Subject: Duty robot for electrical distribution rooms

Hello,

We rent monitoring equipment to firms that run unattended electrical distribution rooms. We want a stationary duty robot that watches the room, shows its readings on a touch screen, speaks alarms and reports over Ethernet. We expect to take 1,500 a year. Each unit moves to a new site every few months and is handled by whoever is there.

It must see the cabinets over a half circle, from 35 degrees below the level to 35 above, also in the dark. Any point of that half circle should be in view within 8 seconds. It should give the room temperature to within 1 K.

It stands on a shelf or hangs on a wall bracket. Our brackets have the VESA 75 pattern with M4 screws. Keep it within 600 mm high, 360 wide and 260 deep, and under 4.5 kg, so that one person can hang it. On the wall it must carry twice its own weight. Standing, it must not fall over when leaned 10 degrees. People will pick it up by its top, and that must not break it.

It runs from our 12 V supply and should draw about 20 W. Five round leads of 3.8 mm connect it: supply, network (with its plug already on), RS-485, four alarm contacts and one relay output. They must not be pulled out of their terminals by a tug.

The rooms are dusty and reach 40 °C. Housing plastics must be UL 94 V-0; windows and lenses are excepted.

Our depot must be able to open a unit in five minutes with an ordinary screwdriver. We are aiming at a unit cost of 350 euros, with tooling spread over four years.

Regards,
Equipment purchasing

---

## What the room and the handling ask

At the limit of 4.5 kg the robot weighs 44 N. Three load cases follow.

- **Picked up by its top.** 44 N pulls upward. If the hand grips one side, 110 mm off the axis, it adds 44 × 0.11 = 4.8 N m.
- **On the wall at double weight.** 88 N acts about 115 mm from the bracket. Over the 75 mm pattern each upper screw is pulled by 88 × 115 / 75 / 2 = 67 N.
- **Leaned 10 degrees.** With a foot reaching 75 mm to front and rear, the centre of mass may lie up to 75 / tan 10° = 425 mm high.

## One moving camera or six fixed ones

An inexpensive camera with a 4 mm lens sees 62 × 48 degrees. The brief asks for 180 × 70.

| Option | At the brief's limits | Result |
|---|---|---|
| Fixed cameras | 180 / 62 gives three across, 70 / 48 gives two rows: six cameras | Too costly |
| Head that turns and nods | 11° of nod moves a neck rim of 70 mm radius by 13 mm each way | Needs an open neck in a dusty room |
| Head that turns, camera that tilts inside it | One camera; the neck keeps a constant narrow gap | Chosen |

The head turns ±90° and the camera tilts ±20°. Together with the lens that covers 242° across and ±44° in height. A tinted visor covers the camera.

## A steel spine inside moulded shells

The shells could carry everything, but then the bracket's steady pull would sit in ABS bosses, which creep. Opening the robot would also take its frame apart. A chassis of 1.2 mm galvanised steel carries the load instead. It is 128 mm wide outside and 125.6 inside, which leaves 2.8 mm on each side of the 120 mm computer.

Four 45 mm standoffs run from the chassis through the rear shell and end 5 mm behind it. A wall plate therefore never presses on plastic, and the turning head, 109 mm in half width, clears the plate's plane at 115 mm.

The display sits in a flat recess of the front shell. Each side has a black perforated oval with a loudspeaker behind it. The two ovals are one piece, turned half round, which saves a mould.

The head stands on four ABS feet, which must bear a lift by its top. The front two lie beside the axis and take the weight, 22 N each. A grip at one side adds 4,840 × 32.5 / (2 × (26.5² + 32.5²)) = 45 N to one of them, and one at the front 44 × 96 / 52 / 2 = 41 N. Between the two it is worst: 22 + √(45² + 41²) = 83 N. Ribs begin 6 mm from the screw, and there the foot is bent by 83 × 6 = 498 N mm. At 10 mm wide and 2.5 thick it would reach 498 / 10.4 = 48 MPa, and ABS yields near 40. The feet are therefore 4 mm thick, which gives 498 / 26.7 = 19 MPa, and two ribs on each keep the stress below that as far as the shell.

The crown's catches let go at about 40 N, barely over the robot's own 37 N, so someone who lifts by the crown alone could pull it off. Two sunk screws therefore hold it to lugs of the head shells. If one screw takes all 44 N, it shears its 6 mm of ABS thread at 44 / (π × 2.9 × 6) = 0.8 MPa. A pull at the crown's front edge levers this up 136 / 42 times, to 2.6 MPa, and ABS shears near 23.

## The neck: bearings, torque and leads

A stepper directly on the axis loses twice. It gives 0.08 N m where I estimate 0.15 for felt, leads and bearings, and it blocks the place where the leads must pass. So it stands beside the axis and drives through 20 and 60 teeth of module 1. That gives 0.08 × 3 = 0.24 N m, of which I count on 0.2 after losses.

Two 30 × 42 × 7 bearings stand 20 mm apart. The one-sided lift loads each with 4.8 / 0.020 = 240 N, against a rating of 2.9 kN. A 75 N wave washer holds the stack down, more than the 44 N that lifts it.

The spindle has a 20 mm bore for the head's leads. About 480 mm of lead shares the twist, so 90° makes 190° per metre. The leads' torsion rating must cover that for life, or a slip ring is needed. Lugs stop the head at ±100°.

The cost aim rules out encoders. Each axis counts steps from a slotted light switch. The controller checks the count whenever the axis passes its switch, since a head that is forced round by hand upsets it. Gear play is 0.2 mm in the teeth and 0.07 from the centre distance, or 0.27 / 30 = 0.5° at the head; the wheel's play on the spindle's flats can add 1°.

The camera and cradle, about 0.05 kg and 14 mm off the tilt axis, need 0.05 × 9.81 × 0.014 = 0.007 N m. The tilt stepper is rated at 0.03.

## Dust, heat and a true room temperature

A 50 mm fan draws air in through both ovals, past dust cloths, and blows it out at the rear. If half of its 18 m³/h gets through, 20 W warms the air by 20 / (0.0025 × 1,200) = 7 K. The heat sink adds at most 8 W × 4.5 K/W = 36 K and its thermal pad about 4 K, so the processor comes near 87 °C in a 40 °C room. Its maker must still name its limit; if that is lower, the sink must grow.

Because the fan blows out, every other gap would suck dust. Foam tape closes the bottom and the ovals' edges, and felt wipes the neck.

The climate sensor would read the warmed inside air. It gets its own gasketed pocket behind ten holes of the left oval, so only incoming air passes it.

The infrared lamp has a black hood glued to the visor; otherwise the visor would mirror its light into the lens.

## Pieces and how they are made

At 1,500 a year, over four years, 6,000 sets pay for injection moulds. Sheet parts stay laser-cut, without stamping dies.

| Pieces | Material | Process | What it asks of the shape |
|---|---|---|---|
| Body and head shells, ovals, shoulder cover, bib, cap, collar, crown, lamp hood | ABS V0 | Injection moulding; head shells drilled for the crown's screws | Walls mostly 2.5 to 3 mm, drafted ribs and bosses |
| Visor; light guide | PC; acrylic | Injection moulding, polished | Clean optical faces |
| Camera cradle | ABS | Injection moulding | Slides for the two hub bores |
| Bearing housing | PA6-GF30 | Injection moulding, seats bored | Stock in both seats |
| Pan wheel; pinion | Acetal; PA6 | Injection moulding | Gates clear of the teeth |
| Chassis, neck plate, display frame | Galvanised steel | Laser; chassis bent, neck plate reamed | Flat blanks |
| Yoke | Aluminium 5052-H32 | Laser, bent, seats reamed | Reliefs beside the bends |
| Spindle, spacer, port bezel | Aluminium 6061-T6 | Turning; spindle also milled | Round forms |
| Six small boards | FR4 | Reflow | Screw holes |
| Gaskets, cloths, felt, plug | Foam, fabric, felt | Die cutting | Flat outlines |

Computer, display, camera, speakers, fan, steppers, bearings and fasteners are bought.

## Leads that survive a tug

The five leads enter through a slit grommet sunk in a bay of the rear shell, where they turn down before they reach a wall plate. Its 20 mm seat passes the network plug. Each lead is then gripped by its own bushing in the chassis side. The top bushing hole opens into a slot, because the network lead arrives with its plug on.

## Build and depot service

The pan drive is built as a unit on the neck plate and screwed to the chassis with the boards. Next come the bottom cap, rear shell, ovals, shoulder cover, collar, yoke, camera and head. The front goes on last.

Six M4 screws from behind hold the front shell. Its six 70 mm ties slide 20 mm into sockets, which are to carry it while the screws are out. Only friction keeps it from sliding off, so this must be tried. The crown comes off, after its two screws, to uncover the four head screws.

## Check against the brief

| Target | Verdict |
|---|---|
| 600 × 360 × 260 mm | Met: about 514 × 324 × 232 with standoffs |
| 4.5 kg | Met by estimate: 3.8 kg |
| Half circle, ±35° | Met: 242°, ±44° |
| In view within 8 s | To be tested: 6 s at 30°/s, but stepper torque falls with speed; the maker must state it at 510 half steps a second, where the shaft needs 0.06 N m |
| Sight in the dark | To be tested |
| Temperature within 1 K | To be tested |
| VESA 75, M4; five leads | Met: four M4 threads at 75 mm, five bushings for 3.8 mm; the relay output carries only 24 V and 1 A, so station voltages need a relay between |
| Leads hold against a tug | To be tested |
| Twice its weight on the wall | Not shown: besides 67 N of pull, an upper standoff brings up to 88 / 4 × 45 = 990 N mm of bending to the 1.2 mm sheet. Sheet and brass stud must be worked out for both, then tested |
| Leaned 10° | Met by estimate: the centre of mass lies about 225 mm up, which needs 225 × tan 10° = 40 of the 75 mm |
| Picked up by its top | Not met yet: by the sums above the bearing stack holds, a one-sided grip loads the head's feet to 19 of some 40 MPa, and two screws hold the crown. But a robot that is turned while it hangs by its head strains the pan gearbox, which still lacks its clutch. The clutch must go in before release, and a lifting test must then confirm the whole |
| 12 V, about 20 W | Met by estimate: computer 8, display 2.5, camera 1 and control board with motors, fan and lamp 12 × 0.7 = 8.4 make 20 W before converter losses; speech adds about 3 W |
| Dusty rooms at 40 °C | To be tested |
| Touch screen, spoken alarms, Ethernet | Met by the bought display, speakers and computer |
| V-0 housing | Not shown: the housing's mouldings are ABS V0, but the grade must hold V-0 at the head shells' 1.2 mm lap |
| Open in five minutes | To be timed |
| 350 euros | Not costed: parts, work and a 6,000th of the moulds are still to be added up |
| Moved every few months | To be tested by shaking and knocks, once the clutch is in |

A trade-off I accept:

- The rear screws are out of reach on the wall, so the robot must come off its bracket to be opened.

Dust stays open: I estimate that 15% of the air slips in past the cloths. That share grows as they clog, so they need cleaning. The leaks must be measured and sealed further, and the buyer must still say who cleans, and how often.

The model still lacks one part. I don't accept this, and must change it before release:

- No clutch protects the pan gearbox from a head that is forced round by hand. A friction clutch between motor shaft and pinion must slip first. It has to pass the motor's 0.08 N m and slip below the torque that damages the gearbox, which the motor's maker has to name. Its spring, its wear and its room at the pinion are still to be worked out.

design.py (build123d, millimetres) builds the pieces and their assembly, and ends with product, the parts list, where each made piece names the folder of its shop programs. Its other words: bodies: what moves as one, the first standing still; joins: how the copies of a body hold; joints: a tree, each at 0 in the pose drawn; couples: gears, screws, belts and cables; cables: drawn only; order: each copy with the way it comes from, and how far; show: about six seconds of the product at work; yearly: how many are made in a year; spec: the ratings, loads, sizes and flows of such a product; drives: what moves each axis; tools: tool points with their payload. Part 1 of 4:

FILE: design.py
"""Duty robot for an electrical distribution room: a fixed body with display and speakers, a panning head, a tilting camera."""

import math
from bisect import bisect
from functools import cache

from build123d import *


DRAFT = math.tan(math.radians(0.6))  # ribs, bosses and bores, a side
UP = (Align.CENTER, Align.CENTER, Align.MIN)
DOWN = (Align.CENTER, Align.CENTER, Align.MAX)
FAR = 400  # beyond every piece
SHUT_OFF = math.tan(math.radians(3.5))  # where steel shuts on steel
PILOT, PILOT_FILLED, PILOT_SMALL, PILOT_LARGE = 2.3, 2.5, 1.75, 2.8  # for thread-forming screws 2.9, the same in glass-filled nylon, 2.2 and 3.5
BOSS, BOSS_SMALL, BOSS_LARGE, BOSS_INSERT = 6, 4.6, 7, 9.6
RIB, RIB_PLAY = 1.2, 0.2  # ribs that locate one moulding in another
CLEAR_M3, CLEAR_M4 = 3.4, 4.5
INSERT_M3, INSERT_M4 = 4, 5.6  # holes for heat-set inserts of 4.6 and 6.3 over the knurl
CLINCH_M3, CLINCH_M4, STANDOFF_M3 = 4.2, 5.4, 4.2  # holes for self-clinching nuts and standoffs
BOARD = 1.6
ROOT_ROUND = 0.8  # inside corners of the mouldings

# Bought units, from their data sheets
SPEAKER_FRAME_W = 52  # frame's width, both ways
SPEAKER_FRAME_DEEP = 32  # depth behind the flange
SPEAKER_FRAME_CUT = 48  # cut-out
SPEAKER_FRAME_PITCH = 42  # between the screw holes, both ways
SPEAKER_FRAME_HOLE = 3.4  # screw hole
SPEAKER_FRAME_TRAY = 18  # basket depth
SPEAKER_FRAME_MAG = 40  # magnet diameter
SPEAKER_FRAME_MAG_T = 8  # magnet thickness
SPEAKER_FRAME_MAG_ID = 20  # magnet's hole
SPEAKER_FRAME_PLATE = 3  # thickness of each steel plate at the magnet
ELECTRET_MIC_D = 6  # diameter of the can
ELECTRET_MIC_H = 2.7  # height of the can, without terminals and cloth (0.2)
ELECTRET_MIC_FELT = 4.4  # diameter of the dust cloth
ELECTRET_MIC_PORT = 0.8  # sound hole under the cloth
ELECTRET_MIC_PITCH = 2.54  # between the terminals
ELECTRET_MIC_PAD = 1.3  # solder pad
ELECTRET_MIC_PAD_T = 0.2  # how far the solder stands out behind
ELECTRET_MIC_PIN_D = 0.4  # pin diameter (a capsule without pins: within the solder)
ELECTRET_MIC_PIN_L = 2  # how far the pins stand out behind (without pins: the solder's height)
EXTERNAL_CIRCLIP_T = 1.5  # ring thickness
EXTERNAL_CIRCLIP_LUG = 5  # height of the lugs, across the ring
EXTERNAL_CIRCLIP_B = 3.5  # ring's width opposite the gap
EXTERNAL_CIRCLIP_HOLE = 2  # plier holes
EXTERNAL_CIRCLIP_WIDE = 4  # width of a lug, along the ring
EXTERNAL_CIRCLIP_GROOVE = 28.6  # groove diameter
EXTERNAL_CIRCLIP_GAP = 4.2  # gap between the lugs, fitted
HEXAGON_STANDOFF_MALE_M = 4  # both threads, major diameter
HEXAGON_STANDOFF_MALE_PITCH = 0.7  # thread pitch
HEXAGON_STANDOFF_MALE_L = 45  # length of the hexagon, the height that it gives
HEXAGON_STANDOFF_MALE_STUD = 8  # stud length
HEXAGON_STANDOFF_MALE_AF = 7  # width across flats
HEXAGON_STANDOFF_MALE_DEPTH = 8  # female thread depth
FAN_S = 50  # side of the square frame
FAN_T = 10  # depth of the frame
FAN_P = 40  # pitch of the four screw holes
FAN_HOLE = 4.3  # screw hole
FAN_FL = 5  # thickness of each of the two flanges
FAN_BORE = 47.2  # air duct's inner diameter
FAN_HUB = 25  # rotor hub's diameter
FAN_BLADES = 7  # blades
FAN_ARMS = 3  # struts that hold the motor
FAN_ARM = 2  # depth of the struts
FAN_WIRE = 1.2  # lead's outer diameter
RUBBER_GROMMET_HOLE = 20  # hole in the panel; an RJ45 plug passes
RUBBER_GROMMET_T = 3  # panel thickness
RUBBER_GROMMET_RING = 5  # from its middle to the five holes, each of a lead's size
RUBBER_GROMMET_OD = 23  # flange diameter
RUBBER_GROMMET_F = 2  # flange thickness, each side
RUBBER_GROMMET_H = 7  # height over all
STRAIN_RELIEF_BUSH_HOLE = 8  # panel hole, diameter
STRAIN_RELIEF_BUSH_FLATS = 7.3  # panel hole, across its two flats
STRAIN_RELIEF_BUSH_PANEL = 1.6  # thickest panel; the thinnest is 0.8
STRAIN_RELIEF_BUSH_HEAD = 11  # head, largest width
STRAIN_RELIEF_BUSH_HEAD_T = 4.8  # head stands out from the panel
STRAIN_RELIEF_BUSH_LENGTH = 12  # length in all
STRAIN_RELIEF_BUSH_CORD = 3.8  # cord diameter
CABLE_TIE_W = 2.5  # strap width
CABLE_TIE_T = 1  # strap thickness
CABLE_TIE_HEAD = (5, 4.7, 3.6)  # length, width and height of the head

# Body: height, half width, depth to the front, depth to the rear
BODY_ROWS = [(8, 120, 81, 82), (32, 128, 97, 91), (55, 135, 105, 97), (100, 147, 114, 104), (165, 155, 118, 110), (228, 153, 118, 110), (275, 147, 116, 109),
             (305, 142, 111, 106), (325, 135, 105, 101), (338, 124, 98, 95), (346, 110, 90, 88), (350, 95, 82, 81), (352, 80, 75, 75)]
BODY_TOP = BODY_ROWS[-1][0]
WALL = 3
SEAM, LAP, LAP_PLAY = 0.6, 2.5, 0.2  # the seam's shadow gap and the lap behind it
HEM_Z, HEM_FALL = 18, 3  # lower edge of the shells at the seam, and its fall to front and rear in degrees
NECK_OPENING = (94, 78)  # under the shoulder cover
RECESS_Y, RECESS_TOP, RECESS_SLOPE, RECESS_ROUND, RECESS_BLEND = -94, 232, 45, 16, 8
HUMP_Y, HUMP_HALF, HUMP_TOP, HUMP_KNEE, HUMP_ROUND, HUMP_ROOT = 110, 83, 158, 70, 5, 4
HUMP_FOOT_Y, HUMP_FOOT_HALF, HUMP_FOOT, HUMP_DRAFT = 98, 60, 19, 1.5
HUMP_BLENDS = (60, 80)  # at the knee, of its sides and of its back
SHELL_SCREWS = [(s * x, z) for x, z in ((96, 309), (81, 188), (44, 42)) for s in (1, -1)]
SCREW_WELL, WELL_WALL, WELL_FLOOR, WELL_DRAFT = 9, 2, 2.5, math.tan(math.radians(0.55))
TIE_L = 70  # hexagon standoffs between the shells
TIE_SOCKET, TIE_DEPTH, TIE_MOUTH, TIE_LEAD = 8.3, 20, 11, 4  # sockets in the rear shell guide them, and carry the front shell while its screws are out
TIE_END = SEAM / 2 + TIE_DEPTH
TIE_Y = TIE_END - TIE_L
VESA, VESA_Z, VESA_HOLE, VESA_L = 75, 96, 8.8, HEXAGON_STANDOFF_MALE_L  # VESA 75, M4, for a wall bracket
VESA_PROUD = 5  # a wall plate seats on the standoffs, so far behind the hump: clear of shell, leads and head, with room for the fan's air
VESA_HOLES = [(s * VESA / 2, VESA_Z + t * VESA / 2) for s in (1, -1) for t in (1, -1)]

# Display, indicators and microphone port
GLASS_W, GLASS_H, GLASS_PROUD, DISPLAY_Z, GLASS_PLAY = 138, 98, 4, 165, 0.3
DISPLAY_W, DISPLAY_H, DISPLAY_T, GASKET, GASKET_FREE = 148, 108, 8, 2, 3
FRAME_Y = RECESS_Y + WALL + GASKET + DISPLAY_T
FRAME_SCREWS = [(s * 55, DISPLAY_Z + t * 60) for s in (1, -1) for t in (1, -1)]
LAMP_Z, LAMP_D, LAMP_PITCH = 273, 3, 9.5
LAMPS = [(k - 2.5) * LAMP_PITCH for k in range(6)]
GUIDE_Y, GUIDE_T, GUIDE_GAP, GUIDE_SCREW = -101, 2, 2, 33
PORT_Z, PORT_D = 105, 8
BEZEL_SEAT, BEZEL_D, BEZEL_L, BEZEL_BORE, BEZEL_EDGE = PORT_D + 0.08, 10, 4.8, 6.2, 0.3
MIC_Y, MIC_SCREW, MIC_CORD = -85, 12, 1.5  # an O-ring between bezel and board shuts the capsule off from the speakers

# Side ovals: height, half width of the dome's ellipse, its depth both ways
DOME_ROWS = [(45, 132, 90, 90), (70, 141, 95, 95), (100, 151, 104, 104), (140, 159, 109, 109), (180, 162, 110, 110), (220, 160, 108, 108), (260, 155, 104, 104),
             (290, 148, 100, 100), (318, 140, 96, 96)]
OVAL_Z, OVAL_A, OVAL_B, OVAL_PLAY, OVAL_ROUND = 181, 62, 123, 0.3, 2
THIN_WALL = 2.5  # ovals, covers and head
OVAL_FOOT = 114  # inner edge of its skirt
HOLE_PITCH = 8.8
HOLE_COLUMNS = [(9, 3.4), (8, 3.2), (7, 2.8), (6, 2.5), (4, 2.2)]  # from the middle out: rows each way, diameter
TAB_Z, TAB_W, TAB_REACH, TAB_RIB = 100, 14, 47, 1.4
FORK_W, FORK_SEAT = 12, THIN_WALL / 2 + 8 * DRAFT  # a fork above and below is screwed to the rear shell; its faces from the seam
OVAL_SCREWS = [(OVAL_FOOT + FORK_W / 2, OVAL_Z + t * (OVAL_B + 7)) for t in (1, -1)]
MESH_X, MESH_A, MESH_B, MESH_T, MESH_RIM = 141, 46, 88, 0.5, 1.4
SPEAKER_X = 137.2
BAFFLE_R, BLIND_DEPTH = 23.6, 1.2  # the wall from speaker to grille; the four holes over it are blind
SPEAKER_GASKET = (45, 52, 3)  # bore, diameter, free thickness
SPEAKER_SCREWS = [(s * SPEAKER_FRAME_PITCH / 2, OVAL_Z + t * SPEAKER_FRAME_PITCH / 2) for s in (1, -1) for t in (1, -1)]
CLIMATE_Z, CLIMATE_SCREW = OVAL_Z - 6.5 * HOLE_PITCH, 1.5 * HOLE_PITCH
CLIMATE_SCREWS = [(s * CLIMATE_SCREW, CLIMATE_Z) for s in (1, -1)]
POCKET = (5 * HOLE_PITCH, 2 * HOLE_PITCH)  # ten holes of the grille lead to the climate sensor alone
POCKET_GASKET = (4, 4.5)  # width, free thickness

# Shoulder cover and bib: their edge on the body, as angle from the front and height
BIB_EDGE = [(0, 290), (8, 293), (14, 301), (21, 313), (28, 325), (36, 335), (46, 341), (60, 345), (90, 347), (120, 344), (145, 340), (180, 337)]
COVER_PLAY, COVER_LAND, BIB_TAPE = 0.3, 1, 0.1
COVER_TOP = BODY_TOP + COVER_PLAY + THIN_WALL
BEVEL_APEX = -600  # the bevel's cone starts at this height
LIP_R, LIP_TOP, DISC_R, COVER_HOLE, COVER_WELL = 66.5, 361, 70, 66, 7
BIB_RIBS, BIB_RIB_W, BIB_RIB_H = (-85, -20, 20, 85), 5, 9  # they bear on the neck opening, at these angles from the front

# Bottom cap: height, half width, half depth
CAP_ROWS = [(0, 113, 75), (4, 115.5, 77.5), (12, 117.5, 79.5), (24, 119, 81)]
CAP_Y = -0.4  # it is centred in the shells' hem

# Dust seals: the fan blows out, so every way in but the two grilles is shut
HEM_SEAL_T, HEM_SEAL_W, HEM_SEAL_DROP = 3, 6, 1.5  # foam tape in the 2 mm between cap and shells: free thickness, width, and its edge under the hem
OVAL_SEAL_T, OVAL_SEAL_W, OVAL_SEAL_SQUEEZE = 3, 4, 1  # foam tape round each oval's skirt, whose edge the shells press
NECK_SEAL_D, NECK_SEAL_T, NECK_SEAL_GRIP = 148, 2, 0.3  # a felt disc under the shoulder cover laps the bib's seam, and wipes the collar's sleeve
SLEEVE_BORE, SLEEVE_D, SLEEVE_END = 58.5, 62, 347.5  # that sleeve, at its root, and the height of its end
PLUG_D, PLUG_BORE, PLUG_T = 22, 6, 8  # a foam plug is stretched over the leads and pushed into the top of the spindle

# Head: a ball that is wider than deep, and drawn in under the chin (radius and height of its section from front to rear)
HEAD_R, HEAD_WIDE, HEAD_Z = 96, 1.14, 415
HEAD_CHIN = [(48, 359), (62, 361), (73, 365), (81, 371), (90, 383)]
HEAD_PROFILE = HEAD_CHIN + [(HEAD_R * math.cos(math.radians(a)), HEAD_Z + HEAD_R * math.sin(math.radians(a))) for a in range(-10, 91, 10)]
PAN_POSE = -7
HEAD_LAP = 2  # the halves meet in the middle plane, in a glued lap
# Edge of the visor's window in the side view, from the brow round to the chin, as (y, z)
WINDOW_EDGE = [[(-74, 472.5), (-64, 475), (-50, 477.5), (-35, 479.5), (-19, 480)], [(-11, 476), (-3, 462), (4, 445), (9, 424)],
               [(5, 415), (-6, 412.3), (-21, 409.5), (-39, 404.5), (-56, 398), (-69, 392.5), (-80, 387.5), (-88, 384.5)]]
VISOR_T, VISOR_GLUE, VISOR_PULL = 2, 0.15, 56
VISOR_EDGE = [(-105, 375), (-38, 401.5), (-12, 409), (7, 412.5), (12, 424), (7, 446), (-9, 482.5), (-105, 474)]  # as (y, z), behind the shells
VISOR_RIBS = [(0, 0.65), (1, 0.6), (6, 0.27)]  # on which stretch of that edge, and how far along it
CROWN_EDGE = [(0, -57), (22, -54), (37, -43), (41, -20), (39, 10), (38, 38), (35, 60), (22, 75), (0, 79)]  # from above, as (x, y)
CROWN_T, CROWN_SHIFT, CROWN_PLAY, CROWN_LAP = 2.4, (0, -1.6, 0.4), 0.1, 3
CROWN_LAND = -56.8  # a small flat on its front edge takes the gate
HOOK_X, HOOK_YS, HOOK_Z, HOOK_W, HOOK_T, HOOK_NOTCH, BARB = 33, (-18, 23), 490, 8, 2.3, 10, 1
CROWN_RIB_X, CROWN_RIB_YS, CROWN_RIB_W, CROWN_RIB_H, CROWN_RIB_LEAD = 12, (-52.4, 74.4), 9, 15, 4  # they guide the crown into its opening before the arms catch
CROWN_SCREWS, CROWN_SEAT, CROWN_GRIP = [(s * 27, 37) for s in (1, -1)], 496, 6  # they hold the crown to a lug of each head shell: height of its top, and length of the thread
PRY_W, PRY_GAP = 10, 1.5  # a slot for a blade behind the crown
COLLAR_Z, COLLAR_R, COLLAR_WAIST, COLLAR_TOP, COLLAR_WEB = 356, 74, 70.5, 368, 2
HEAD_SCREWS = [(s * x, y) for s in (1, -1) for x, y in ((26.5, 52), (32.5, 0))]  # the head fits one way only
LUG_T, LUG_W = 4, 10  # the feet bear the robot when it is lifted by its head

# Chassis
SHEET, BEND_R, BEND_K = 1.2, 1.2, 0.38
CHASSIS_Y, CHASSIS_HALF, CHASSIS_FOOT, CHASSIS_TOP = HUMP_Y + VESA_PROUD - VESA_L - SHEET, 64, 22, 302
CHASSIS_SIDE_Y, CHASSIS_TAB_Y, CHASSIS_TAB, CHASSIS_STEP, CHASSIS_GUSSET = 24, 48, 20, 4, 55
TAB_SCREWS = [(s * 53, t * 38) for s in (1, -1) for t in (1, -1)]  # neck plate above, bottom cap below
CHASSIS_SCREWS = [(s * x, z) for x, z in ((48, 291), (48, 190), (20, 42)) for s in (1, -1)]
CHASSIS_WINDOWS = [(242, 84, 64), (144, 48, 56), (76, 48, 26)]  # height, width, height of each
WELL_PASS, CHASSIS_ROUND = 18, 5
BOARD_STANDOFF = 12
BOARD_Y = CHASSIS_Y + SHEET - BOARD_STANDOFF
COMPUTER, IO_BOARD, POWER_BOARD = (120, 90, 242), (112, 80, 144), (112, 44, 76)  # width, height, height of the middle
BOARD_INSET = 5
HARNESS_X, HARNESS_Z, HARNESS_ANGLES = 60, 96, (-54, -126, 162, 18, 90)  # the grommet, and its five leads round it
BAY_Y, BAY_W, BAY_H, BAY_ROUND = 94, 27, 40, 8  # the grommet is sunk in a bay of the hump, in which the leads turn down before they reach a wall plate
BAY_LANES = (1, -1, -2, 2, 0)  # they leave it side by side
BUSH_Y, BUSH_PITCH, BUSH_SLOT = 34, 12, 4.2  # each lead has a bushing in the chassis; the network lead, with its plug, enters the top one by a slot
BUSHES = [(BUSH_Y, HARNESS_Z + k * BUSH_PITCH) for k in range(-2, 3)]
BUNDLE, CAMERA_LEAD, STRAP_SLOT = 5.5, 3, (2, 4)  # the head's leads together, the camera's alone, the slots for a cable tie
CHASSIS_ANCHOR = (36, 150)  # y and z on the right side wall

# Cooling
CHIP, CHIP_T, PAD_T, PAD_GAP = 22, 2, 1, 0.8  # the processor, and the thermal pad free and fitted
SINK, SINK_H, SINK_BASE, SINK_FINS, SINK_FIN = 60, 30, 4, 8, 1.4
SINK_SCREWS = [(s * 25, s * 25) for s in (1, -1)]
FAN_Y, FAN_Z, DUCT_WALL = 97, COMPUTER[2], 1.8  # it draws room air in through both grilles, and blows out at the rear
FAN_SCREWS = [(s * FAN_P / 2, FAN_Z + t * FAN_P / 2) for s in (1, -1) for t in (1, -1)]
VENTS, VENT_W, VENT_PITCH = 7, 3.5, 6

# Pan joint
NECK_T, NECK_HALF_Y, NECK_HOLE = 2, 60, 44
NECK_Z = CHASSIS_TOP + NECK_T
BEARING_D, BEARING_OD, BEARING_B, BEARING_SPAN, BEARING_Z = 30, 42, 7, 20, 319  # 6806
BEARING_TOP = BEARING_Z + BEARING_SPAN + BEARING_B
SEAT_FIT, SPACER_BORE, FLATS_RUN = 0.01, 30.2, 0.5  # the seats are k5
TIGHT_SEAT, SLIDING_SEAT, SEAT_LEAD = BEARING_OD - 0.04, BEARING_OD + 0.04, 0.5  # upper and lower outer ring
RING_SEAT, WAVE_H = 33.5, 2  # shoulders on the inner rings; working height of the wave washer
POST, POST_TOP = 34, 346.5
POSTS = [(s * POST, t * POST) for s in (1, -1) for t in (1, -1)]
HOUSING_D, HOUSING_BORE, HOUSING_WEB, HOUSING_WEB_R = 47, 38.6, 2.5, 31
SPINDLE_BORE, SPINDLE_END, FLANGE_D, FLANGE_T, FLANGE_PCD, SPIGOT_D, SPIGOT_H = 20, 303, 58, 5, 50, 24.9, 3
SPINDLE_FLATS = (13.5, 14)  # from the axis, to the left and right: the wheel fits one way only
FLANGE_PIN, FLANGE_PIN_D, FLANGE_PIN_L = (0, -FLANGE_PCD / 2), 3, 10  # a dowel clocks collar and yoke to the spindle, and so to the home flag
FLANGE_PIN_SEAT = FLANGE_PIN_D - 0.01  # press fit
YOKE_SEATS = [([(0, 0)], SPIGOT_D + 0.1), ([FLANGE_PIN], FLANGE_PIN_D + 0.1)]  # reamed in one jig
FLANGE_Z = COLLAR_TOP - COLLAR_WEB
FLANGE_SCREWS = [(FLANGE_PCD / 2 * math.cos(math.radians(a)), FLANGE_PCD / 2 * math.sin(math.radians(a))) for a in (45, 135, 225, 315)]
MODULE, WHEEL_TEETH, PINION_TEETH, BACKLASH = 1, 60, 20, 0.2
CENTRES = MODULE * (WHEEL_TEETH + PINION_TEETH) / 2 + 0.1  # with room for run-out and for the nylon's swelling
WHEEL_Z, WHEEL_W, WHEEL_WEB, WHEEL_PLAY, WHEEL_LEAD, PINION_W = 307, 6, 2.5, 0.05, 1, 8
DOWEL_D, DOWEL_PLAY, DOWEL_FLATS, DOWEL_END = 4, 0.05, 3.2, CHASSIS_TOP - 0.5  # two pegs of the housing, in reamed holes, set the gears' centres
DOWELS = [(s * 27.5, -27.5) for s in (1, -1)]
CIRCLIP_SLOT = 1.6  # DIN 471
PAN_RANGE, PAN_STOP, STOP_R, STOP_W, FLAG_R, FLAG_W = 90, 100, (24.5, 28.5), 10, 41, 5  # STOP_W is half the angle of a lug
STOP_H, KEEPER_D, KEEPER_GAP = 4.5, 5, 0.5  # lugs; the peg that keeps the pinion on its shaft
SHAFT_D, SHAFT_L, SHAFT_FLATS, SHAFT_FLAT_L, SHAFT_BOSS = 5, 10, 3, 6, 9  # both geared steppers
MOTOR_SEAT = SHAFT_BOSS + 0.05  # for the pan motor, reamed in one jig with the pegs' holes
PAN_MOTOR, TILT_MOTOR = (35, 22, 10, 42), (24, 19, 7, 31)  # can diameter and height, offset of the shaft, distance of the ears
EAR_T = 0.8
SENSOR_R, SENSOR_SCREW, SENSOR_PITCH, SENSOR_FOOT = 34, 16, 9, 2.5  # tip of its fork from the axis; screws behind the tip

# Tilt joint and camera
YOKE_T, YOKE_HALF, YOKE_W, YOKE_TOP, YOKE_MOTOR_TOP, YOKE_ROUND, PLATE_HALF, PLATE_REAR = 1.5, 38, 42, 459, 447, 4, 40, 57
PLATE_TOP = COLLAR_TOP + YOKE_T
TILT_Y, TILT_Z = -28, 440  # the lens stands as near to the visor as the head's opening lets it
TILT_RANGE, TILT_STOP, TILT_PIN, TILT_PIN_R = 20, 23, 4.5, 15
TILT_SENSOR_R, ACCESS = 27, (20, 16)
YOKE_ANCHOR, CRADLE_ANCHOR, CRADLE_TAB = (-24, 381), -29, (13, 14)  # y and z on the motor's upright; z from the tilt axis, on a tab of this size
PIVOT_D, PIVOT_OD, PIVOT_B, PIVOT_L, PIVOT_X = 4, 13, 5, 6, 33.5  # F624 on a shoulder screw
PIVOT_SEAT = PIVOT_OD - 0.01  # press fit
CRADLE_SIDE, CRADLE_HALF, CRADLE_WALL, CRADLE_Y, HUB_D = 30, 23, 2, -20, 9
CAMERA_W, CAMERA_PITCH, CAMERA_Y, LENS_D, LENS_Y = 38, 34, -8, 14, -40  # M12 x 0.5 lens of 4 mm
CAMERA_SOCKET = 8  # above the lens, its mouth downward

# Infrared lamp: it sits in the chin and aims level, in a black hood that is glued on the visor, so that none of its light stays in the head
INFRARED_Y, INFRARED_Z, INFRARED_ROW = -82.5, 394.5, -3.5  # the board's front, the height of its middle, and its row of lamps from there
INFRARED_BOARD, INFRARED_ROUND = (56, 18), 6
INFRARED_SCREWS = [(s * 17.5, 1.5) for s in (1, -1)]  # from the board's middle
HOOD_W, HOOD_SILL, HOOD_TOP = 29, 386.5, 398  # its opening lets the light out 45 degrees up and down, and stays under the camera's view
HOOD_WALL, HOOD_FOOT, HOOD_ROUND, HOOD_BOSS = 1.5, 384.3, 1, 4.4
CHIN_DIP, CHIN_R, CHIN_LEAN = 15.5, 85.8, 2.5  # the hood's tab lies parallel to the chin: the angle below the level and the way from the head's centre, and its lean
HOOD_TAB_W, HOOD_TAB_T, HOOD_TAB_END, HOOD_FORKS, HOOD_GRIP = 36, 1.6, 17, (10, 15), 7  # its end and the forks that hold it lie so far under that place
CHIN = Pos(0, 0, HEAD_Z) * Rot(90 + CHIN_DIP, 0, 0) * Pos(0, 0, CHIN_R) * Rot(CHIN_LEAN, 0, 0)

# Small boards: width, height
LAMP_BOARD, MIC_BOARD, CLIMATE_BOARD = (76, 20), (32, 20), (50, 30)
TONGUE, TONGUE_SLOT = (10, 8), 2  # the climate sensor stands on a tongue, and room air is drawn through the slot round it
MIC_DROP = 5.5  # middle of the microphone board under the port

# Sockets on the boards, from the middle of each board
IO_SOCKETS = {"pan motor": (-38, 33), "tilt motor": (-18, 33), "infrared": (-3, 33), "pan home": (10, 33), "tilt home": (22, 33), "computer": (37, 33), "indicators": (-50, 10),
              "climate": (50, 16), "fan": (50, 1), "power": (-50, -16), "relay": (-29, -33), "bus": (3, -33), "contacts": (31, -33)}
POWER_SOCKETS = {"supply": (38, 0), "computer": (-38, -9), "control": (-38, 9)}
COMPUTER_SOCKETS = {"power": (-52, -22), "left speaker": (52, 24), "right speaker": (-52, 24), "camera": (-14, 38), "control": (35, -38), "display": (0, -38),
                    "microphone": (-24, -38), "antenna": (-52, 2), "network": (47, -12)}
LAMP_SOCKET, MIC_SOCKET, CLIMATE_SOCKET, INFRARED_SOCKET = (0, -6), (0, -4.5), (0, -10), (-9, 2)
SOCKET_H = 6
ANTENNA = (0, RECESS_Y + WALL, 72)


# ---------------------------------------------------------------- forms that several pieces share


def section_plane(y):
    """The plane at y, seen from the front: sketches on it use x and z."""
    return Plane.XZ.offset(-y)


def side_plane(x):
    """The plane at x: sketches on it use y and z."""
    return Plane.YZ.offset(x)


def beyond(plane):
    """All that lies on the side of a plane to which it points."""
    return Solid.make_box(4 * FAR, 4 * FAR, 2 * FAR, plane).translate(-(plane.x_dir + plane.y_dir) * 2 * FAR)


@cache
def meridian(points, inset, count=400, tangents=None):
    """Points (r, z) along a smooth profile, set in by inset."""
    curve = Edge.make_spline([(r, z, 0) for r, z in points], tangents and [Vector(t) for t in tangents], scale=False)
    spots = [(curve.position_at(k / count), curve.tangent_at(k / count)) for k in range(count + 1)]
    return [(p.X - inset * t.Y, p.Y + inset * t.X) for p, t in spots]


def row_at(rows, z, inset=0):
    """Half width and both depths of an egg at height z."""
    sizes = []
    for column in (1, 2, 3):
        line = meridian(tuple((row[column], row[0]) for row in rows), inset)
        k = min(max(bisect([p[1] for p in line], z), 1), len(line) - 1)
        (r0, z0), (r1, z1) = line[k - 1], line[k]
        sizes.append(r0 + (r1 - r0) * (z - z0) / (z1 - z0))
    return sizes


def egg(rows, inset, steps):
    """A loft through pairs of half ellipses, at even steps along its side."""
    side = meridian(tuple((row[1], row[0]) for row in rows), inset)
    rings = []
    for _, z in side[::(len(side) - 1) // steps]:
        half, front, rear = row_at(rows, z, inset)
        rings.append(Wire([Edge.make_bezier((s * half, 0, z), (s * half, 2 * s * depth, z), (-s * half, 2 * s * depth, z), (-s * half, 0, z), weights=[3, 1, 1, 3])
                           for s, depth in ((1, rear), (-1, front))]))
    return Solid.make_loft(rings)


@cache
def body_form(inset):
    return egg(BODY_ROWS, inset, 40)


@cache
def dome_form(inset):
    """A loft through a left and a right half ellipse: one face for each oval."""
    rings = []
    for _, z in meridian(tuple((row[1], row[0]) for row in DOME_ROWS), inset, 10):
        half, depth, _ = row_at(DOME_ROWS, z, inset)
        rings.append(Wire([Edge.make_bezier((0, s * depth, z), (2 * s * half, s * depth, z), (2 * s * half, -s * depth, z), (0, -s * depth, z), weights=[3, 1, 1, 3]) for s in (1, -1)]))
    return Solid.make_loft(rings)


def on_body(angle, z, inset=0):
    half, front, rear = row_at(BODY_ROWS, z, inset)
    a = math.radians(angle)
    return Vector(half * math.sin(a), -(front if math.cos(a) > 0 else rear) * math.cos(a), z)


def head_line(inset, count=400):
    return meridian(tuple(HEAD_PROFILE), inset, count, ((1, 0.1, 0), (-1, 0, 0)))


@cache
def head_form(inset, turn=0):
    """The head, up to a small flat under the crown: a loft through a left and a right half ellipse (turned by 90: a front and a rear one)."""
    rings = []
    for r, z in head_line(inset, 20)[:-1]:
        corners = [Vector(x * r, y * r, z).rotate(Axis.Z, turn) for x, y in ((0, -1), (2, -1), (2, 1), (0, 1))]
        rings.append(Wire([Edge.make_bezier(*[(s * HEAD_WIDE * p.X, s * p.Y, z) for p in corners], weights=[3, 1, 1, 3]) for s in (1, -1)]))
    return Solid.make_loft(rings)


def head_ball(inset):
    """The same form above the chin, whole."""
    with BuildPart() as ball:
        with BuildSketch(Plane((0, 0, HEAD_Z), x_dir=(1, 0, 0), z_dir=(0, -1, 0))):
            Ellipse(HEAD_WIDE * (HEAD_R - inset), HEAD_R - inset)
            split(bisect_by=Plane.XZ)
        revolve(axis=Axis((0, 0, HEAD_Z), (1, 0, 0)))
    return ball.part


def head_side(y, z, inset=0):
    """The point of the head's left side at y and z."""
    r = min(head_line(inset), key=lambda p: abs(p[1] - z))[0]
    return Vector(HEAD_WIDE * math.sqrt(max(r * r - y * y, 0)), y, z)


def head_top(x, y):
    """The point of the head's top at x and y."""
    r = math.hypot(x / HEAD_WIDE, y)
    return Vector(x, y, min((p for p in head_line(0) if p[1] > HEAD_Z), key=lambda p: abs(p[0] - r))[1])


def cone(apex, points, way, near, far):
    """The cone from apex through a closed smooth edge, between two depths along way: it cuts a shell square to its surface."""
    apex, way = Vector(apex), Vector(way)
    steps = [math.sqrt((b - a).length) for a, b in zip(points, points[1:] + points[:1])]
    spots = [sum(steps[:k]) for k in range(len(steps) + 1)]
    edge = Edge.make_spline(points, periodic=True, parameters=spots)
    fine = [t for a, b in zip(spots, spots[1:]) for t in (a, (a + b) / 2)]
    rays = [(p - apex) / (p - apex).dot(way) for p in (Vector(edge.geom_adaptor().Value(t)) for t in fine)]
    return Solid.make_loft([Wire([Edge.make_spline([apex + ray * depth for ray in rays], periodic=True, parameters=fine + spots[-1:])]) for depth in (near, far)], ruled=True)


def both_sides(points):
    """An edge of the left side and its mirror image, as one closed run."""
    return points + [Vector(-p.X, p.Y, p.Z) for p in points[::-1] if abs(p.X) > 1e-6]


def post(at, way, d, length, draft=DRAFT):
    """A drafted round of diameter d at its tip, that widens along way (a negative draft narrows it: a cored hole)."""
    return Solid.make_cone(d / 2, d / 2 + length * draft, length, Plane(at, z_dir=way))


def pin(at, way, d, length):
    return Solid.make_cylinder(d / 2, length, Plane(at, z_dir=way))


def pilot(at, way, d, length):
    """A cored hole for a thread-forming screw: it has its size 5 behind the mouth."""
    return post(at, way, d + 5 * 2 * DRAFT, length, -DRAFT)


def insert_hole(at, way, length):
    """The seat of a heat-set insert M4, and the cored hole behind it."""
    return pin(at, way, INSERT_M4, 8.5) + post(at, way, INSERT_M4 - 0.1, length, -1.5 * DRAFT)


def wedge(first, second):
    """The flat-faced solid between two polygons."""
    sides = [(first[k - 1], first[k], second[k], second[k - 1]) for k in range(len(first))]
    return Solid(Shell([Face(Wire.make_polygon(corners)) for corners in (first, second, *sides)])).fix()


def rib(outline, plane, thickness):
    """A rib about plane, as thick as given where the outline's x is 0, and thicker by the draft along x."""
    return wedge(*([plane.from_local_coords((u, v, side * (thickness / 2 + u * DRAFT))) for u, v in outline] for side in (1, -1)))


def strap_slots(bundle):
    """Two slots, side by side along x, through which a cable tie holds leads that run along y."""
    with BuildSketch() as slots:
        with GridLocations(bundle + STRAP_SLOT[0], 0, 2, 1):
            Rectangle(*STRAP_SLOT)
    return slots.sketch


# ---------------------------------------------------------------- body shells


def oval_prism(grow, start=OVAL_FOOT - 8, end=175):
    """The oval's drafted outline along x."""
    rim = MESH_X
    return Solid.make_loft([Wire([Edge.make_ellipse(OVAL_B + grow + (rim - x) * DRAFT, OVAL_A + grow + (rim - x) * DRAFT, Plane((x, 0, OVAL_Z), x_dir=(0, 0, 1), z_dir=(1, 0, 0)))])
                            for x in (start, end)], ruled=True)


def shell_openings(side):
    """Neck, both ovals and the bottom, for the front (-1) or rear (+1) shell."""
    neck = Solid.extrude(Face(Wire([Edge.make_ellipse(*NECK_OPENING, Plane.XY.offset(BODY_TOP - 15))])), (0, 0, 60))
    oval = oval_prism(OVAL_PLAY)
    hem = beyond(Plane((0, 0, HEM_Z), x_dir=(1, 0, 0), z_dir=(0, -side * math.tan(math.radians(HEM_FALL)), -1)))
    return [neck, oval, oval.mirror(Plane.YZ), hem]


def tab_ribs(side):
    """Four slotted ribs that trap the ovals' tabs."""
    start, slot, inner, outer = TAB_REACH - 6, 6.3, OVAL_FOOT - 0.15, OVAL_FOOT + THIN_WALL + 0.15
    outline = [(0, inner - 4), (0, inner - 0.4), (slot, inner), (slot, outer), (0, outer + 0.4), (0, 150), (45, 150), (45, inner - 12)]
    ribs = [rib([(u, -side * v) for u, v in outline], Plane((0, side * start, OVAL_Z + t * TAB_Z), x_dir=(0, side, 0), z_dir=(0, 0, 1)), TAB_RIB) for t in (1, -1)]
    return ribs + [r.mirror(Plane.YZ) for r in ribs]


def recess(inset):
    """The flat, shield-shaped recess for the display, with its sloping brow."""
    floor, slope = RECESS_Y + inset, math.radians(RECESS_SLOPE)
    top = RECESS_TOP + inset * math.tan(slope / 2)
    with BuildPart() as cut:
        with BuildSketch(Plane.YZ) as side:
            Polygon((floor, 0), (floor, top), (floor - 50, top + 50 / math.tan(slope)), (floor - 50, 0), align=None)
            fillet(side.vertices().sort_by_distance((floor, top, 0))[0], RECESS_ROUND + inset)
        extrude(amount=FAR / 2, both=True)
    return cut.part


@cache
def front_form(inset):
    with BuildPart() as front:
        add(body_form(inset))
        add(recess(inset), mode=Mode.SUBTRACT)
        sunk = front.faces().filter_by(GeomType.BSPLINE, reverse=True).filter_by_position(Axis.Y, -FAR, RECESS_Y + inset + 1)
        fillet(sunk.edges().filter_by(GeomType.BSPLINE), RECESS_BLEND - inset)
    return front.part


def front_hollow():
    """The inside of the front shell, with its bosses and ribs."""
    bosses = [((x, TIE_Y, z), BOSS_INSERT, INSERT_M4) for x, z in SHELL_SCREWS] + [((x, FRAME_Y, z), BOSS, PILOT) for x, z in FRAME_SCREWS]
    bosses += [((s * GUIDE_SCREW, GUIDE_Y, LAMP_Z), BOSS, PILOT) for s in (1, -1)] + [((s * MIC_SCREW, MIC_Y, PORT_Z), BOSS_SMALL, PILOT_SMALL) for s in (1, -1)]
    way, length = (0, -1, 0), 50  # each is cored down to the wall
    cored = [post(at, way, d, length) - (insert_hole(at, way, length) if hole == INSERT_M4 else pilot(at, way, hole, length)) for at, d, hole in bosses]
    with BuildPart() as hollow:
        add(front_form(WALL))
        add(cored + tab_ribs(-1), mode=Mode.SUBTRACT)
    return hollow.part


def front_room():
    """All that the front shell leaves free behind it: the rear, the rebate for the lap, the openings, the inside."""
    rebate = body_form(WALL / 2 - LAP_PLAY / 2) & beyond(section_plane(-SEAM / 2 - LAP - LAP_PLAY).reverse())
    return [beyond(section_plane(-SEAM / 2).reverse()), *shell_openings(-1), rebate, front_hollow()]


def front_windows():
    """Display window, indicator holes and microphone port."""
    with BuildPart() as windows:
        with BuildSketch(section_plane(RECESS_Y + WALL + 1)):
            with Locations((0, DISPLAY_Z)):
                RectangleRounded(GLASS_W + 2 * GLASS_PLAY, GLASS_H + 2 * GLASS_PLAY, 1.5)
            with Locations((0, PORT_Z)):
                Circle(PORT_D / 2)
        extrude(amount=WALL + 2)
        add([pin((x, GUIDE_Y, LAMP_Z), (0, -1, 0), LAMP_D, 25) for x in LAMPS])
    return windows.part


def make_front_shell():
    with BuildPart() as shell:
        add(front_form(0))
        add(front_windows(), mode=Mode.SUBTRACT)
        for room in front_room():
            add(room, mode=Mode.SUBTRACT)
    return shell.part


def hump(inset):
    """The flat-backed hump at the lower rear."""
    corners = [(HUMP_FOOT_HALF, HUMP_FOOT), (HUMP_HALF, HUMP_KNEE), (HUMP_HALF, HUMP_TOP)]
    slope, root = Vector(0, HUMP_KNEE - HUMP_FOOT, HUMP_FOOT_Y - HUMP_Y).normalized(), 40
    at_knee = lambda edges: edges.filter_by_position(Axis.Z, HUMP_KNEE - 2, HUMP_KNEE + 2)
    with BuildPart() as box:
        with BuildSketch(section_plane(HUMP_Y - inset)):
            Polygon(*corners, *[(-x, z) for x, z in corners[::-1]], align=None)
            if inset:
                offset(amount=-inset, kind=Kind.INTERSECTION)
        extrude(amount=HUMP_Y - root)
        draft(box.faces().filter_by(Axis.Y, reverse=True), section_plane(HUMP_Y - inset), -HUMP_DRAFT)
        fillet(at_knee(box.edges()), HUMP_BLENDS[0] - inset)
        with BuildSketch(Plane.YZ) as side:
            knee = Vector(HUMP_Y - inset, HUMP_KNEE + inset * math.tan(math.asin(-slope.Z) / 2))
            Polygon(knee, (knee.X, FAR), (FAR, FAR), (FAR, 0), (knee.X + knee.Y * slope.Z / slope.Y, 0), align=None)
            fillet(side.vertices().sort_by_distance(knee)[0], HUMP_BLENDS[1] - inset)
        extrude(amount=FAR / 2, both=True, mode=Mode.SUBTRACT)
        back = box.faces().filter_by(lambda face: face.normal_at().Y > 0.9)
        corner = box.edges().filter_by(GeomType.LINE).filter_by(lambda edge: abs((edge % 0).Y) > 0.9 and abs(edge.center().Z - HUMP_KNEE) > 30)
        fillet(Shell(back).edges().filter_by(lambda edge: sum(edge in face.edges() for face in back) == 1) + corner, HUMP_ROUND - inset)
    return box.part


def cable_bay(inset):
    """The drafted pocket in the hump, with the grommet at its top."""
    with BuildPart() as bay:
        with BuildSketch(section_plane(BAY_Y - inset)):
            with Locations((HARNESS_X, HARNESS_Z + (BAY_W - BAY_H) / 2)):
                RectangleRounded(BAY_W + 2 * inset, BAY_H + 2 * inset, BAY_ROUND + inset)
        extrude(amount=-25, taper=-HUMP_DRAFT)
        fillet(bay.faces().sort_by(Axis.Y)[0].edges(), ROOT_ROUND + inset)
    return bay.part


@cache
def rear_form(inset):
    with BuildPart() as rear:
        add(body_form(inset))
        add(hump(inset))
        fillet(rear.edges(Select.NEW), HUMP_ROOT + inset)
        add(cable_bay(inset), mode=Mode.SUBTRACT)
    return rear.part


def screw_tower(x, z):
    """Its front end is a socket, with a funnel, for the tie."""
    socket = post((x, TIE_END, z), (0, -1, 0), TIE_SOCKET, TIE_DEPTH) + post((x, SEAM / 2, z), (0, 1, 0), TIE_MOUTH, TIE_LEAD, (TIE_SOCKET - TIE_MOUTH) / 2 / TIE_LEAD)
    return post((x, SEAM / 2, z), (0, 1, 0), SCREW_WELL + 2 * WELL_WALL, 115, WELL_DRAFT) - socket


def fan_duct():
    """A ring from the fan to the wall, with its four bosses."""
    way, length = (0, 1, 0), 15
    duct = post((0, FAN_Y, FAN_Z), way, FAN_BORE + 2 * DUCT_WALL, length) + [post((x, FAN_Y, z), way, BOSS_LARGE, length) for x, z in FAN_SCREWS]
    return duct - [post((0, FAN_Y, FAN_Z), way, FAN_BORE, length, -DRAFT), *(pilot((x, FAN_Y, z), way, PILOT_LARGE, length) for x, z in FAN_SCREWS)]


def rear_hollow():
    """The inside of the rear shell, with screw towers, bosses for chassis and ovals, the fan's duct and ribs."""
    seats = [((x, CHASSIS_Y + SHEET, z), 40) for x, z in CHASSIS_SCREWS] + [((s * x, FORK_SEAT, z), 65) for s in (1, -1) for x, z in OVAL_SCREWS]
    bosses = [post(at, (0, 1, 0), BOSS_INSERT, length) - insert_hole(at, (0, 1, 0), length) for at, length in seats]
    with BuildPart() as hollow:
        add(rear_form(WALL))
        add([screw_tower(x, z) for x, z in SHELL_SCREWS] + bosses + [fan_duct()] + tab_ribs(1), mode=Mode.SUBTRACT)
    return hollow.part


def rear_room():
    """All that the rear shell leaves free before it: the front less the lap, the openings, the inside."""
    lap = body_form(WALL / 2 + LAP_PLAY / 2) & beyond(section_plane(-SEAM / 2 - LAP).reverse())
    return [beyond(section_plane(SEAM / 2)) - lap, *shell_openings(1), rear_hollow()]


def vents():
    """Upright slots within the fan's duct, too narrow for a finger."""
    with BuildPart() as slots:
        with BuildSketch(section_plane(FAN_Y)):
            for k in range(VENTS):
                x = (k - (VENTS - 1) / 2) * VENT_PITCH
                with Locations((x, FAN_Z)):
                    SlotCenterToCenter(round(2 * math.sqrt((FAN_BORE / 2 - VENT_W) ** 2 - x * x)), VENT_W, rotation=90)
        extrude(amount=-20)
    return slots.part.solids()


def rear_holes():
    """Screw wells, vents, and the holes for the wall mount and the harness."""
    wells = [post((x, TIE_END + WELL_FLOOR, z), (0, 1, 0), SCREW_WELL, 95, WELL_DRAFT) + pin((x, TIE_END - 1, z), (0, 1, 0), CLEAR_M4, 5) for x, z in SHELL_SCREWS]
    faces = [(x, HUMP_Y, z, VESA_HOLE) for x, z in VESA_HOLES] + [(HARNESS_X, BAY_Y, HARNESS_Z, RUBBER_GROMMET_HOLE)]
    through = [pin((x, y + 1, z), (0, -1, 0), d, 3 * WALL) for x, y, z, d in faces]
    return [*wells, *through, *vents()]


def make_rear_shell():
    with BuildPart() as shell:
        add(rear_form(0))
        for room in rear_room():
            add(room, mode=Mode.SUBTRACT)
        add(rear_holes(), mode=Mode.SUBTRACT)
    return shell.part


# ---------------------------------------------------------------- ovals, shoulder cover, bottom cap


@cache
def oval_outside():
    """Dome with a round edge, skirt, four tabs and two forks."""
    with BuildPart() as oval:
        add(dome_form(0) & oval_prism(0, OVAL_FOOT))
        fillet(oval.faces().sort_by(Axis.X)[-1].edges(), OVAL_ROUND)
        with BuildSketch(side_plane(OVAL_FOOT)):
            with Locations((0, OVAL_Z + TAB_Z), (0, OVAL_Z - TAB_Z)):
                RectangleRounded(2 * TAB_REACH, TAB_W, 2)
        extrude(amount=THIN_WALL)
        for (_, z), t in zip(OVAL_SCREWS, (1, -1)):
            outline = [(0, -FORK_W), (0, FORK_W / 2), (FORK_W, FORK_W / 2 + FORK_W * DRAFT), (FORK_W, -FORK_W)]
            add(rib(outline, Plane((OVAL_FOOT + FORK_W, 0, z), x_dir=(-1, 0, 0), z_dir=(0, t, 0)), THIN_WALL))
    return oval.part


def mesh_wall(outline):
    """A drafted wall from the dust mesh to the dome; outline(grow) draws its line, grown so much."""
    with BuildPart() as wall:
        for side, mode in ((1, Mode.ADD), (-1, Mode.SUBTRACT)):
            loft([side_plane(x) * outline(side * (MESH_RIM / 2 + (x - MESH_X) * DRAFT)) for x in (MESH_X, MESH_X + 25)], ruled=True, mode=mode)
    return wall.part


def oval_room():
    """Its inside, with a rim for the dust mesh, the speaker's baffle, the climate sensor's pocket and their bosses; and the forks' slots."""
    walls = [mesh_wall(lambda grow: Pos(0, OVAL_Z) * Face(Wire([Edge.make_ellipse(MESH_A - 1.2 + grow, MESH_B - 1.2 + grow)]))),
             mesh_wall(lambda grow: Pos(0, OVAL_Z) * Face(Wire.make_circle(BAFFLE_R + grow))),
             mesh_wall(lambda grow: Pos(0, CLIMATE_Z) * Face.make_rect(POCKET[0] + 2 * grow, POCKET[1] + 2 * grow))]
    bosses = [post((SPEAKER_X, y, z), (1, 0, 0), BOSS - 0.4, 30) - pilot((SPEAKER_X, y, z), (1, 0, 0), PILOT, 18 if z > CLIMATE_Z else 15) for y, z in SPEAKER_SCREWS + CLIMATE_SCREWS]
    slots = [wedge(*([(at, s * half, z + t * half) for s, t in ((1, 1), (-1, 1), (-1, -1), (1, -1))]
                     for at in (OVAL_FOOT, x + CLEAR_M4 / 2) for half in [CLEAR_M4 / 2 + (x - at) * SHUT_OFF])) for x, z in OVAL_SCREWS]
    with BuildPart() as room:
        add(dome_form(THIN_WALL) & oval_prism(-THIN_WALL + 0.5))
        add(walls + bosses, mode=Mode.SUBTRACT)
        add(slots)
    return room.part


def oval_holes():
    holes = []
    for column, (rows, d) in enumerate(HOLE_COLUMNS):
        for y, z in ((s * column * HOLE_PITCH, OVAL_Z + row * HOLE_PITCH) for s in {1, -1 if column else 1} for row in range(-rows, rows + 1)):
            half, depth, _ = row_at(DOME_ROWS, z)
            blind = abs(math.hypot(y, z - OVAL_Z) - BAFFLE_R) < (d + MESH_RIM) / 2
            holes.append(pin((half * math.sqrt(1 - (y / depth) ** 2) - BLIND_DEPTH if blind else MESH_X, y, z), (1, 0, 0), d, 30))
    return holes


def make_side_oval():
    with BuildPart() as oval:
        add(oval_outside())
        add(oval_room(), mode=Mode.SUBTRACT)
        add(oval_holes(), mode=Mode.SUBTRACT)
    return oval.part


@cache
def cover_cones():
    """The cover's edge: a narrow land square to the body, and a bevel that widens toward the bib."""
    land = cone((0, 0, 220), both_sides([on_body(a, z) for a, z in BIB_EDGE]), (0, 0, 1), 45, 170)
    lifted = []
    for angle, z in BIB_EDGE:
        p = on_body(angle, z)
        lifted.append(p + (p - Vector(0, 0, 220)).normalized() * (COVER_PLAY + COVER_LAND))
    return land, cone((0, 0, BEVEL_APEX), both_sides(lifted), (0, 0, 1), 260 - BEVEL_APEX, 395 - BEVEL_APEX)


def cover_wells():
    """Four sunk screw seats under the collar: their outsides and their hollows."""
    outside = [post((x, y, POST_TOP), (0, 0, 1), COVER_WELL + 4, COVER_TOP - POST_TOP - 1, 2 * DRAFT) for x, y in POSTS]
    hollow = [post((x, y, POST_TOP + 2), (0, 0, 1), COVER_WELL, 10, 2 * DRAFT) + pin((x, y, POST_TOP), (0, 0, 1), CLEAR_M3, 3) for x, y in POSTS]
    return outside, hollow


@cache
def cover_outside():
    with BuildPart() as cover:
        add(body_form(-COVER_PLAY - THIN_WALL))
        with BuildSketch(Plane.XZ):  # the lip inside the collar
            Polygon((LIP_R - 1.9, COVER_TOP - 1), (LIP_R + 0.1, COVER_TOP - 1), (LIP_R - 0.1, LIP_TOP), (LIP_R - 1.7, LIP_TOP), align=None)
        revolve(axis=Axis.Z)
        add(cover_wells()[1] + [pin((0, 0, BODY_TOP - 1), (0, 0, 1), COVER_HOLE, 6)], mode=Mode.SUBTRACT)
    return cover.part


def bib_side(shift):
    """What lies in front of the seam and outside the disc under the collar, grown by shift."""
    return beyond(section_plane(shift)) - pin((0, 0, CHASSIS_TOP), (0, 0, 1), 2 * (DISC_R - shift), FAR / 4)


def bib_ribs():
    """Tapered ribs that set the bib in the front shell's neck opening before its tape touches."""
    ribs, (a, b) = [], NECK_OPENING
    for angle in map(math.radians, BIB_RIBS):
        out = Vector(math.sin(angle) / a, -math.cos(angle) / b).normalized()
        at = Vector(a * math.sin(angle), -b * math.cos(angle), BODY_TOP + 0.4 - BIB_RIB_H) - out * RIB_PLAY
        outline = [(0, -BIB_RIB_W + 0.2), (0, -2), (4, -0.06), (BIB_RIB_H, 0), (BIB_RIB_H, -BIB_RIB_W)]
        ribs.append(rib(outline, Plane(at, x_dir=(0, 0, 1), z_dir=(-out.Y, out.X, 0)), RIB))
    return ribs

def make_bib():
    """It stays on the front shell, and slides out from under the collar with it."""
    with BuildPart() as bib:
        add(body_form(-COVER_PLAY - THIN_WALL))
        for edge in (*cover_cones(), bib_side(-SEAM / 2)):
            add(edge, mode=Mode.INTERSECT)
        add(body_form(-BIB_TAPE), mode=Mode.SUBTRACT)
        add(bib_ribs())
    return bib.part


def make_shoulder_cover():
    outside, hollow = cover_wells()
    with BuildPart() as cover:
        add(cover_outside())
        for edge in cover_cones():
            add(edge, mode=Mode.INTERSECT)
        add(bib_side(SEAM / 2), mode=Mode.SUBTRACT)
        add(body_form(-COVER_PLAY), mode=Mode.SUBTRACT)
        add([a - b for a, b in zip(outside, hollow)])
    return cover.part


def cap_form(inset):
    with BuildPart() as form:
        for z, a, b in CAP_ROWS:
            with BuildSketch(Plane((0, CAP_Y, z + inset * (1 - z / CAP_ROWS[-1][0])))):
                Ellipse(a - inset, b - inset)
        loft()
    return form.part


def make_bottom_cap():
    with BuildPart() as cap:
        add(cap_form(0))
        add(cap_form(THIN_WALL), mode=Mode.SUBTRACT)
        for x, y in TAB_SCREWS:  # screw wells that carry the chassis
            add(post((x, y, CHASSIS_FOOT), (0, 0, -1), SCREW_WELL + 2 * WELL_WALL, CHASSIS_FOOT - 1))
        for x, y in TAB_SCREWS[::3]:  # ribs between them
            for way, across, at, half in (((0, 1, 0), (1, 0, 0), (x, 0), abs(y)), ((1, 0, 0), (0, 1, 0), (0, y), abs(x))):
                add(rib([(0, -half), (7.5, -half), (7.5, half), (0, half)], Plane((*at, 9), x_dir=(0, 0, -1), z_dir=across), 1.4))
        for x, y in TAB_SCREWS:
            add(post((x, y, CHASSIS_FOOT - WELL_FLOOR), (0, 0, -1), SCREW_WELL, CHASSIS_FOOT), mode=Mode.SUBTRACT)
            add(pin((x, y, 0), (0, 0, 1), CLEAR_M4, CHASSIS_FOOT), mode=Mode.SUBTRACT)
    return cap.part


# ---------------------------------------------------------------- head shells, visor, crown, collar


def window_points():
    """The window's edge, all round."""
    points = [head_side(y, z) for run in WINDOW_EDGE for y, z in run]
    brow, chin = (Vector(0, -min(head_line(0), key=lambda p: abs(p[1] - z))[0], z) for z in (points[0].Z - 1, points[-1].Z - 0.5))
    return both_sides([brow, *points, chin])


@cache
def visor_window():
    """Cuts the left half: its faces all look to the left."""
    points = [p for p in window_points() if p.X > -58]
    return cone((-110, -14, 432), points[-1:] + points[:-1], (1, 0, 0), 100, 240)


def crown_points(inset=0):
    run = both_sides([head_top(x, y) for x, y in CROWN_EDGE])
    normals = [(p - Vector(0, 0, HEAD_Z)).normalized() for p in run]
    return [p + n.cross(b - a).normalized() * inset for a, p, b, n in zip(run[-1:] + run, run, run[1:] + run[:1], normals)]


def visor_ribs():
    """Ribs with a lead-in, between which the visor's edge slides home."""
    ribs = []
    for k, share in VISOR_RIBS:
        a, b = Vector(0, *VISOR_EDGE[k]), Vector(0, *VISOR_EDGE[k + 1])
        at = a + (b - a) * share
        tip = head_side(at.Y, at.Z, THIN_WALL + VISOR_GLUE + VISOR_T) - Vector(4, 0, 0)
        ribs.append(rib([(0, 4), (0, 1.7), (3, RIB_PLAY), (25, RIB_PLAY - 22 * DRAFT), (25, 7)], Plane(tip, x_dir=(1, 0, 0), z_dir=b - a), RIB))
    return ribs


def hood_forks():
    """Two forks that take the end of the lamp hood's tab; the upper bears behind it, the lower before it."""
    forks, floor = [], HOOD_GRIP + 0.3
    for drop, back, front in zip(HOOD_FORKS, (-HOOD_TAB_T, -HOOD_TAB_T - RIB_PLAY), (RIB_PLAY, 0)):
        outline = [(0, back - 4), (0, back - 2), (3, back - 0.045), (floor, back), (floor, front), (3, front + 0.045), (0, front + 0.6), (0, 12), (45, 12), (45, back - 6)]
        forks.append(rib(outline, Plane(CHIN * Pos(HOOD_TAB_W / 2 - HOOD_GRIP, -drop, 0) * Rot(90, 0, 0)), RIB))
    return forks


def pry_slot():
    """It runs from the crown's opening to just behind the crown."""
    edge = head_top(*CROWN_EDGE[-1])
    plane = Plane(edge, x_dir=(1, 0, 0), z_dir=edge - Vector(0, 0, HEAD_Z))
    return wedge(*([plane.from_local_coords((x, v, w)) for v, w in ((-2 * CROWN_LAP - g, -6 - g), (PRY_GAP + g, -6 - g), (PRY_GAP + g, 2 + g), (-2 * CROWN_LAP - g, 2 + g))]
                   for x in (PRY_W / 2, -PRY_W / 2) for g in [(PRY_W / 2 - x) * SHUT_OFF]))


@cache
def head_hollow():
    """The inside of the left half, with two forked feet that stand on the head plate, and two catches and a screw lug for the crown."""
    fittings = visor_ribs() + hood_forks()
    for x, y in HEAD_SCREWS[:2]:
        ends = [[(at, y + s * (LUG_W / 2 + (at - x) * DRAFT), z) for s, z in ((-1, low), (1, low), (1, high), (-1, high))]
                for at in (x - 3.5, x + 80) for low, high in [(PLATE_TOP - (at - PLATE_HALF) * DRAFT, PLATE_TOP + LUG_T + (at - x) * DRAFT)]]
        gussets = [rib([(0, 1), (0, 8), (70, 30), (70, 1)], Plane((x + 6, y + s * 3.5, PLATE_TOP), x_dir=(1, 0, 0), z_dir=(0, -1, 0)), 1.5) for s in (1, -1)]
        fork = pin((x, y, COLLAR_Z), (0, 0, 1), CLEAR_M3, 20) + rib([(0, 0), (5, 0), (5, 20), (0, 20)], Plane((x, y, COLLAR_Z), x_dir=(-1, 0, 0), z_dir=(0, 1, 0)), CLEAR_M3)
        fittings.append(wedge(*ends) + gussets - fork)
    catch = [(0, 0), (0, 3), (BARB + 0.4, 5), (5, 14), (45, 15), (45, -0.5)]
    fittings += [rib(catch, Plane((HOOK_X - BARB, y, HOOK_Z), x_dir=(1, 0, 0), z_dir=(0, -1, 0)), 1.5) for y in HOOK_YS]
    x, y = CROWN_SCREWS[0]
    lug = [(0, -CROWN_GRIP), (0, -0.1), (10, 0), (13, 4), (45, 4), (45, -CROWN_GRIP - 0.5)]  # its hole is drilled
    fittings.append(rib(lug, Plane((x - 3.5, y, CROWN_SEAT), x_dir=(1, 0, 0), z_dir=(0, -1, 0)), BOSS) - pin((x, y, CROWN_SEAT - 10), (0, 0, 1), PILOT, 12))
    openings = [cone((0, 10, 380), crown_points(CROWN_LAP), (0, 0, 1), 70, 170), pry_slot(), pin((0, 0, COLLAR_Z - 40), (0, 0, 1), 2 * COLLAR_WAIST + 0.5, 60)]
    return head_form(THIN_WALL) + openings, fittings


def head_room(tongue):
    """All that the left half leaves free; the lap at the seam is a tongue, or the rebate for it."""
    right = beyond(side_plane(0).reverse())
    if tongue:
        seam = [right - (head_form(THIN_WALL / 2 + 0.05) & beyond(side_plane(-HEAD_LAP)))]
    else:
        seam = [right, head_form(THIN_WALL / 2 - 0.05) & beyond(side_plane(HEAD_LAP + 0.1).reverse())]
    hollow, fittings = head_hollow()
    return [*seam, hollow - fittings]


def head_half(tongue):
    with BuildPart() as half:
        add(head_form(0))
        for room in head_room(tongue)[::-1]:
            add(room, mode=Mode.SUBTRACT)
        add(visor_window(), mode=Mode.SUBTRACT)
    return half.part


def make_left_head_shell():
    return head_half(True)


def make_right_head_shell():
    with BuildPart() as half:
        add(mirror(head_half(False), Plane.YZ, mode=Mode.PRIVATE))
    return half.part


VISOR = Pos(0, 0, HEAD_Z) * Rot(90 - VISOR_PULL, 0, 0)  # the visor's own z is the way that it leaves the mould


def visor_forms():
    """Its outer and inner surfaces, and its edge."""
    with BuildPart() as edge:
        with BuildSketch(Plane.YZ):
            Polygon(*VISOR_EDGE, align=None)
        extrude(amount=FAR / 2, both=True)
    inset = THIN_WALL + VISOR_GLUE
    return [VISOR.inverse() * form for form in (head_form(inset, 90), head_form(inset + VISOR_T, 90), edge.part)]


def make_visor():
    outer, inner, edge = visor_forms()
    with BuildPart() as visor:
        add(outer)
        add(edge, mode=Mode.INTERSECT)
        add(inner, mode=Mode.SUBTRACT)
    return visor.part


def crown_forms():
    """Its outer and inner surfaces, and its edge: it is thickest over the brow."""
    edge = cone((0, 10, 900), crown_points(), (0, 0, -1), 370, 450) - beyond(section_plane(CROWN_LAND))
    return head_ball(-CROWN_T).translate(CROWN_SHIFT), head_ball(-CROWN_PLAY), edge
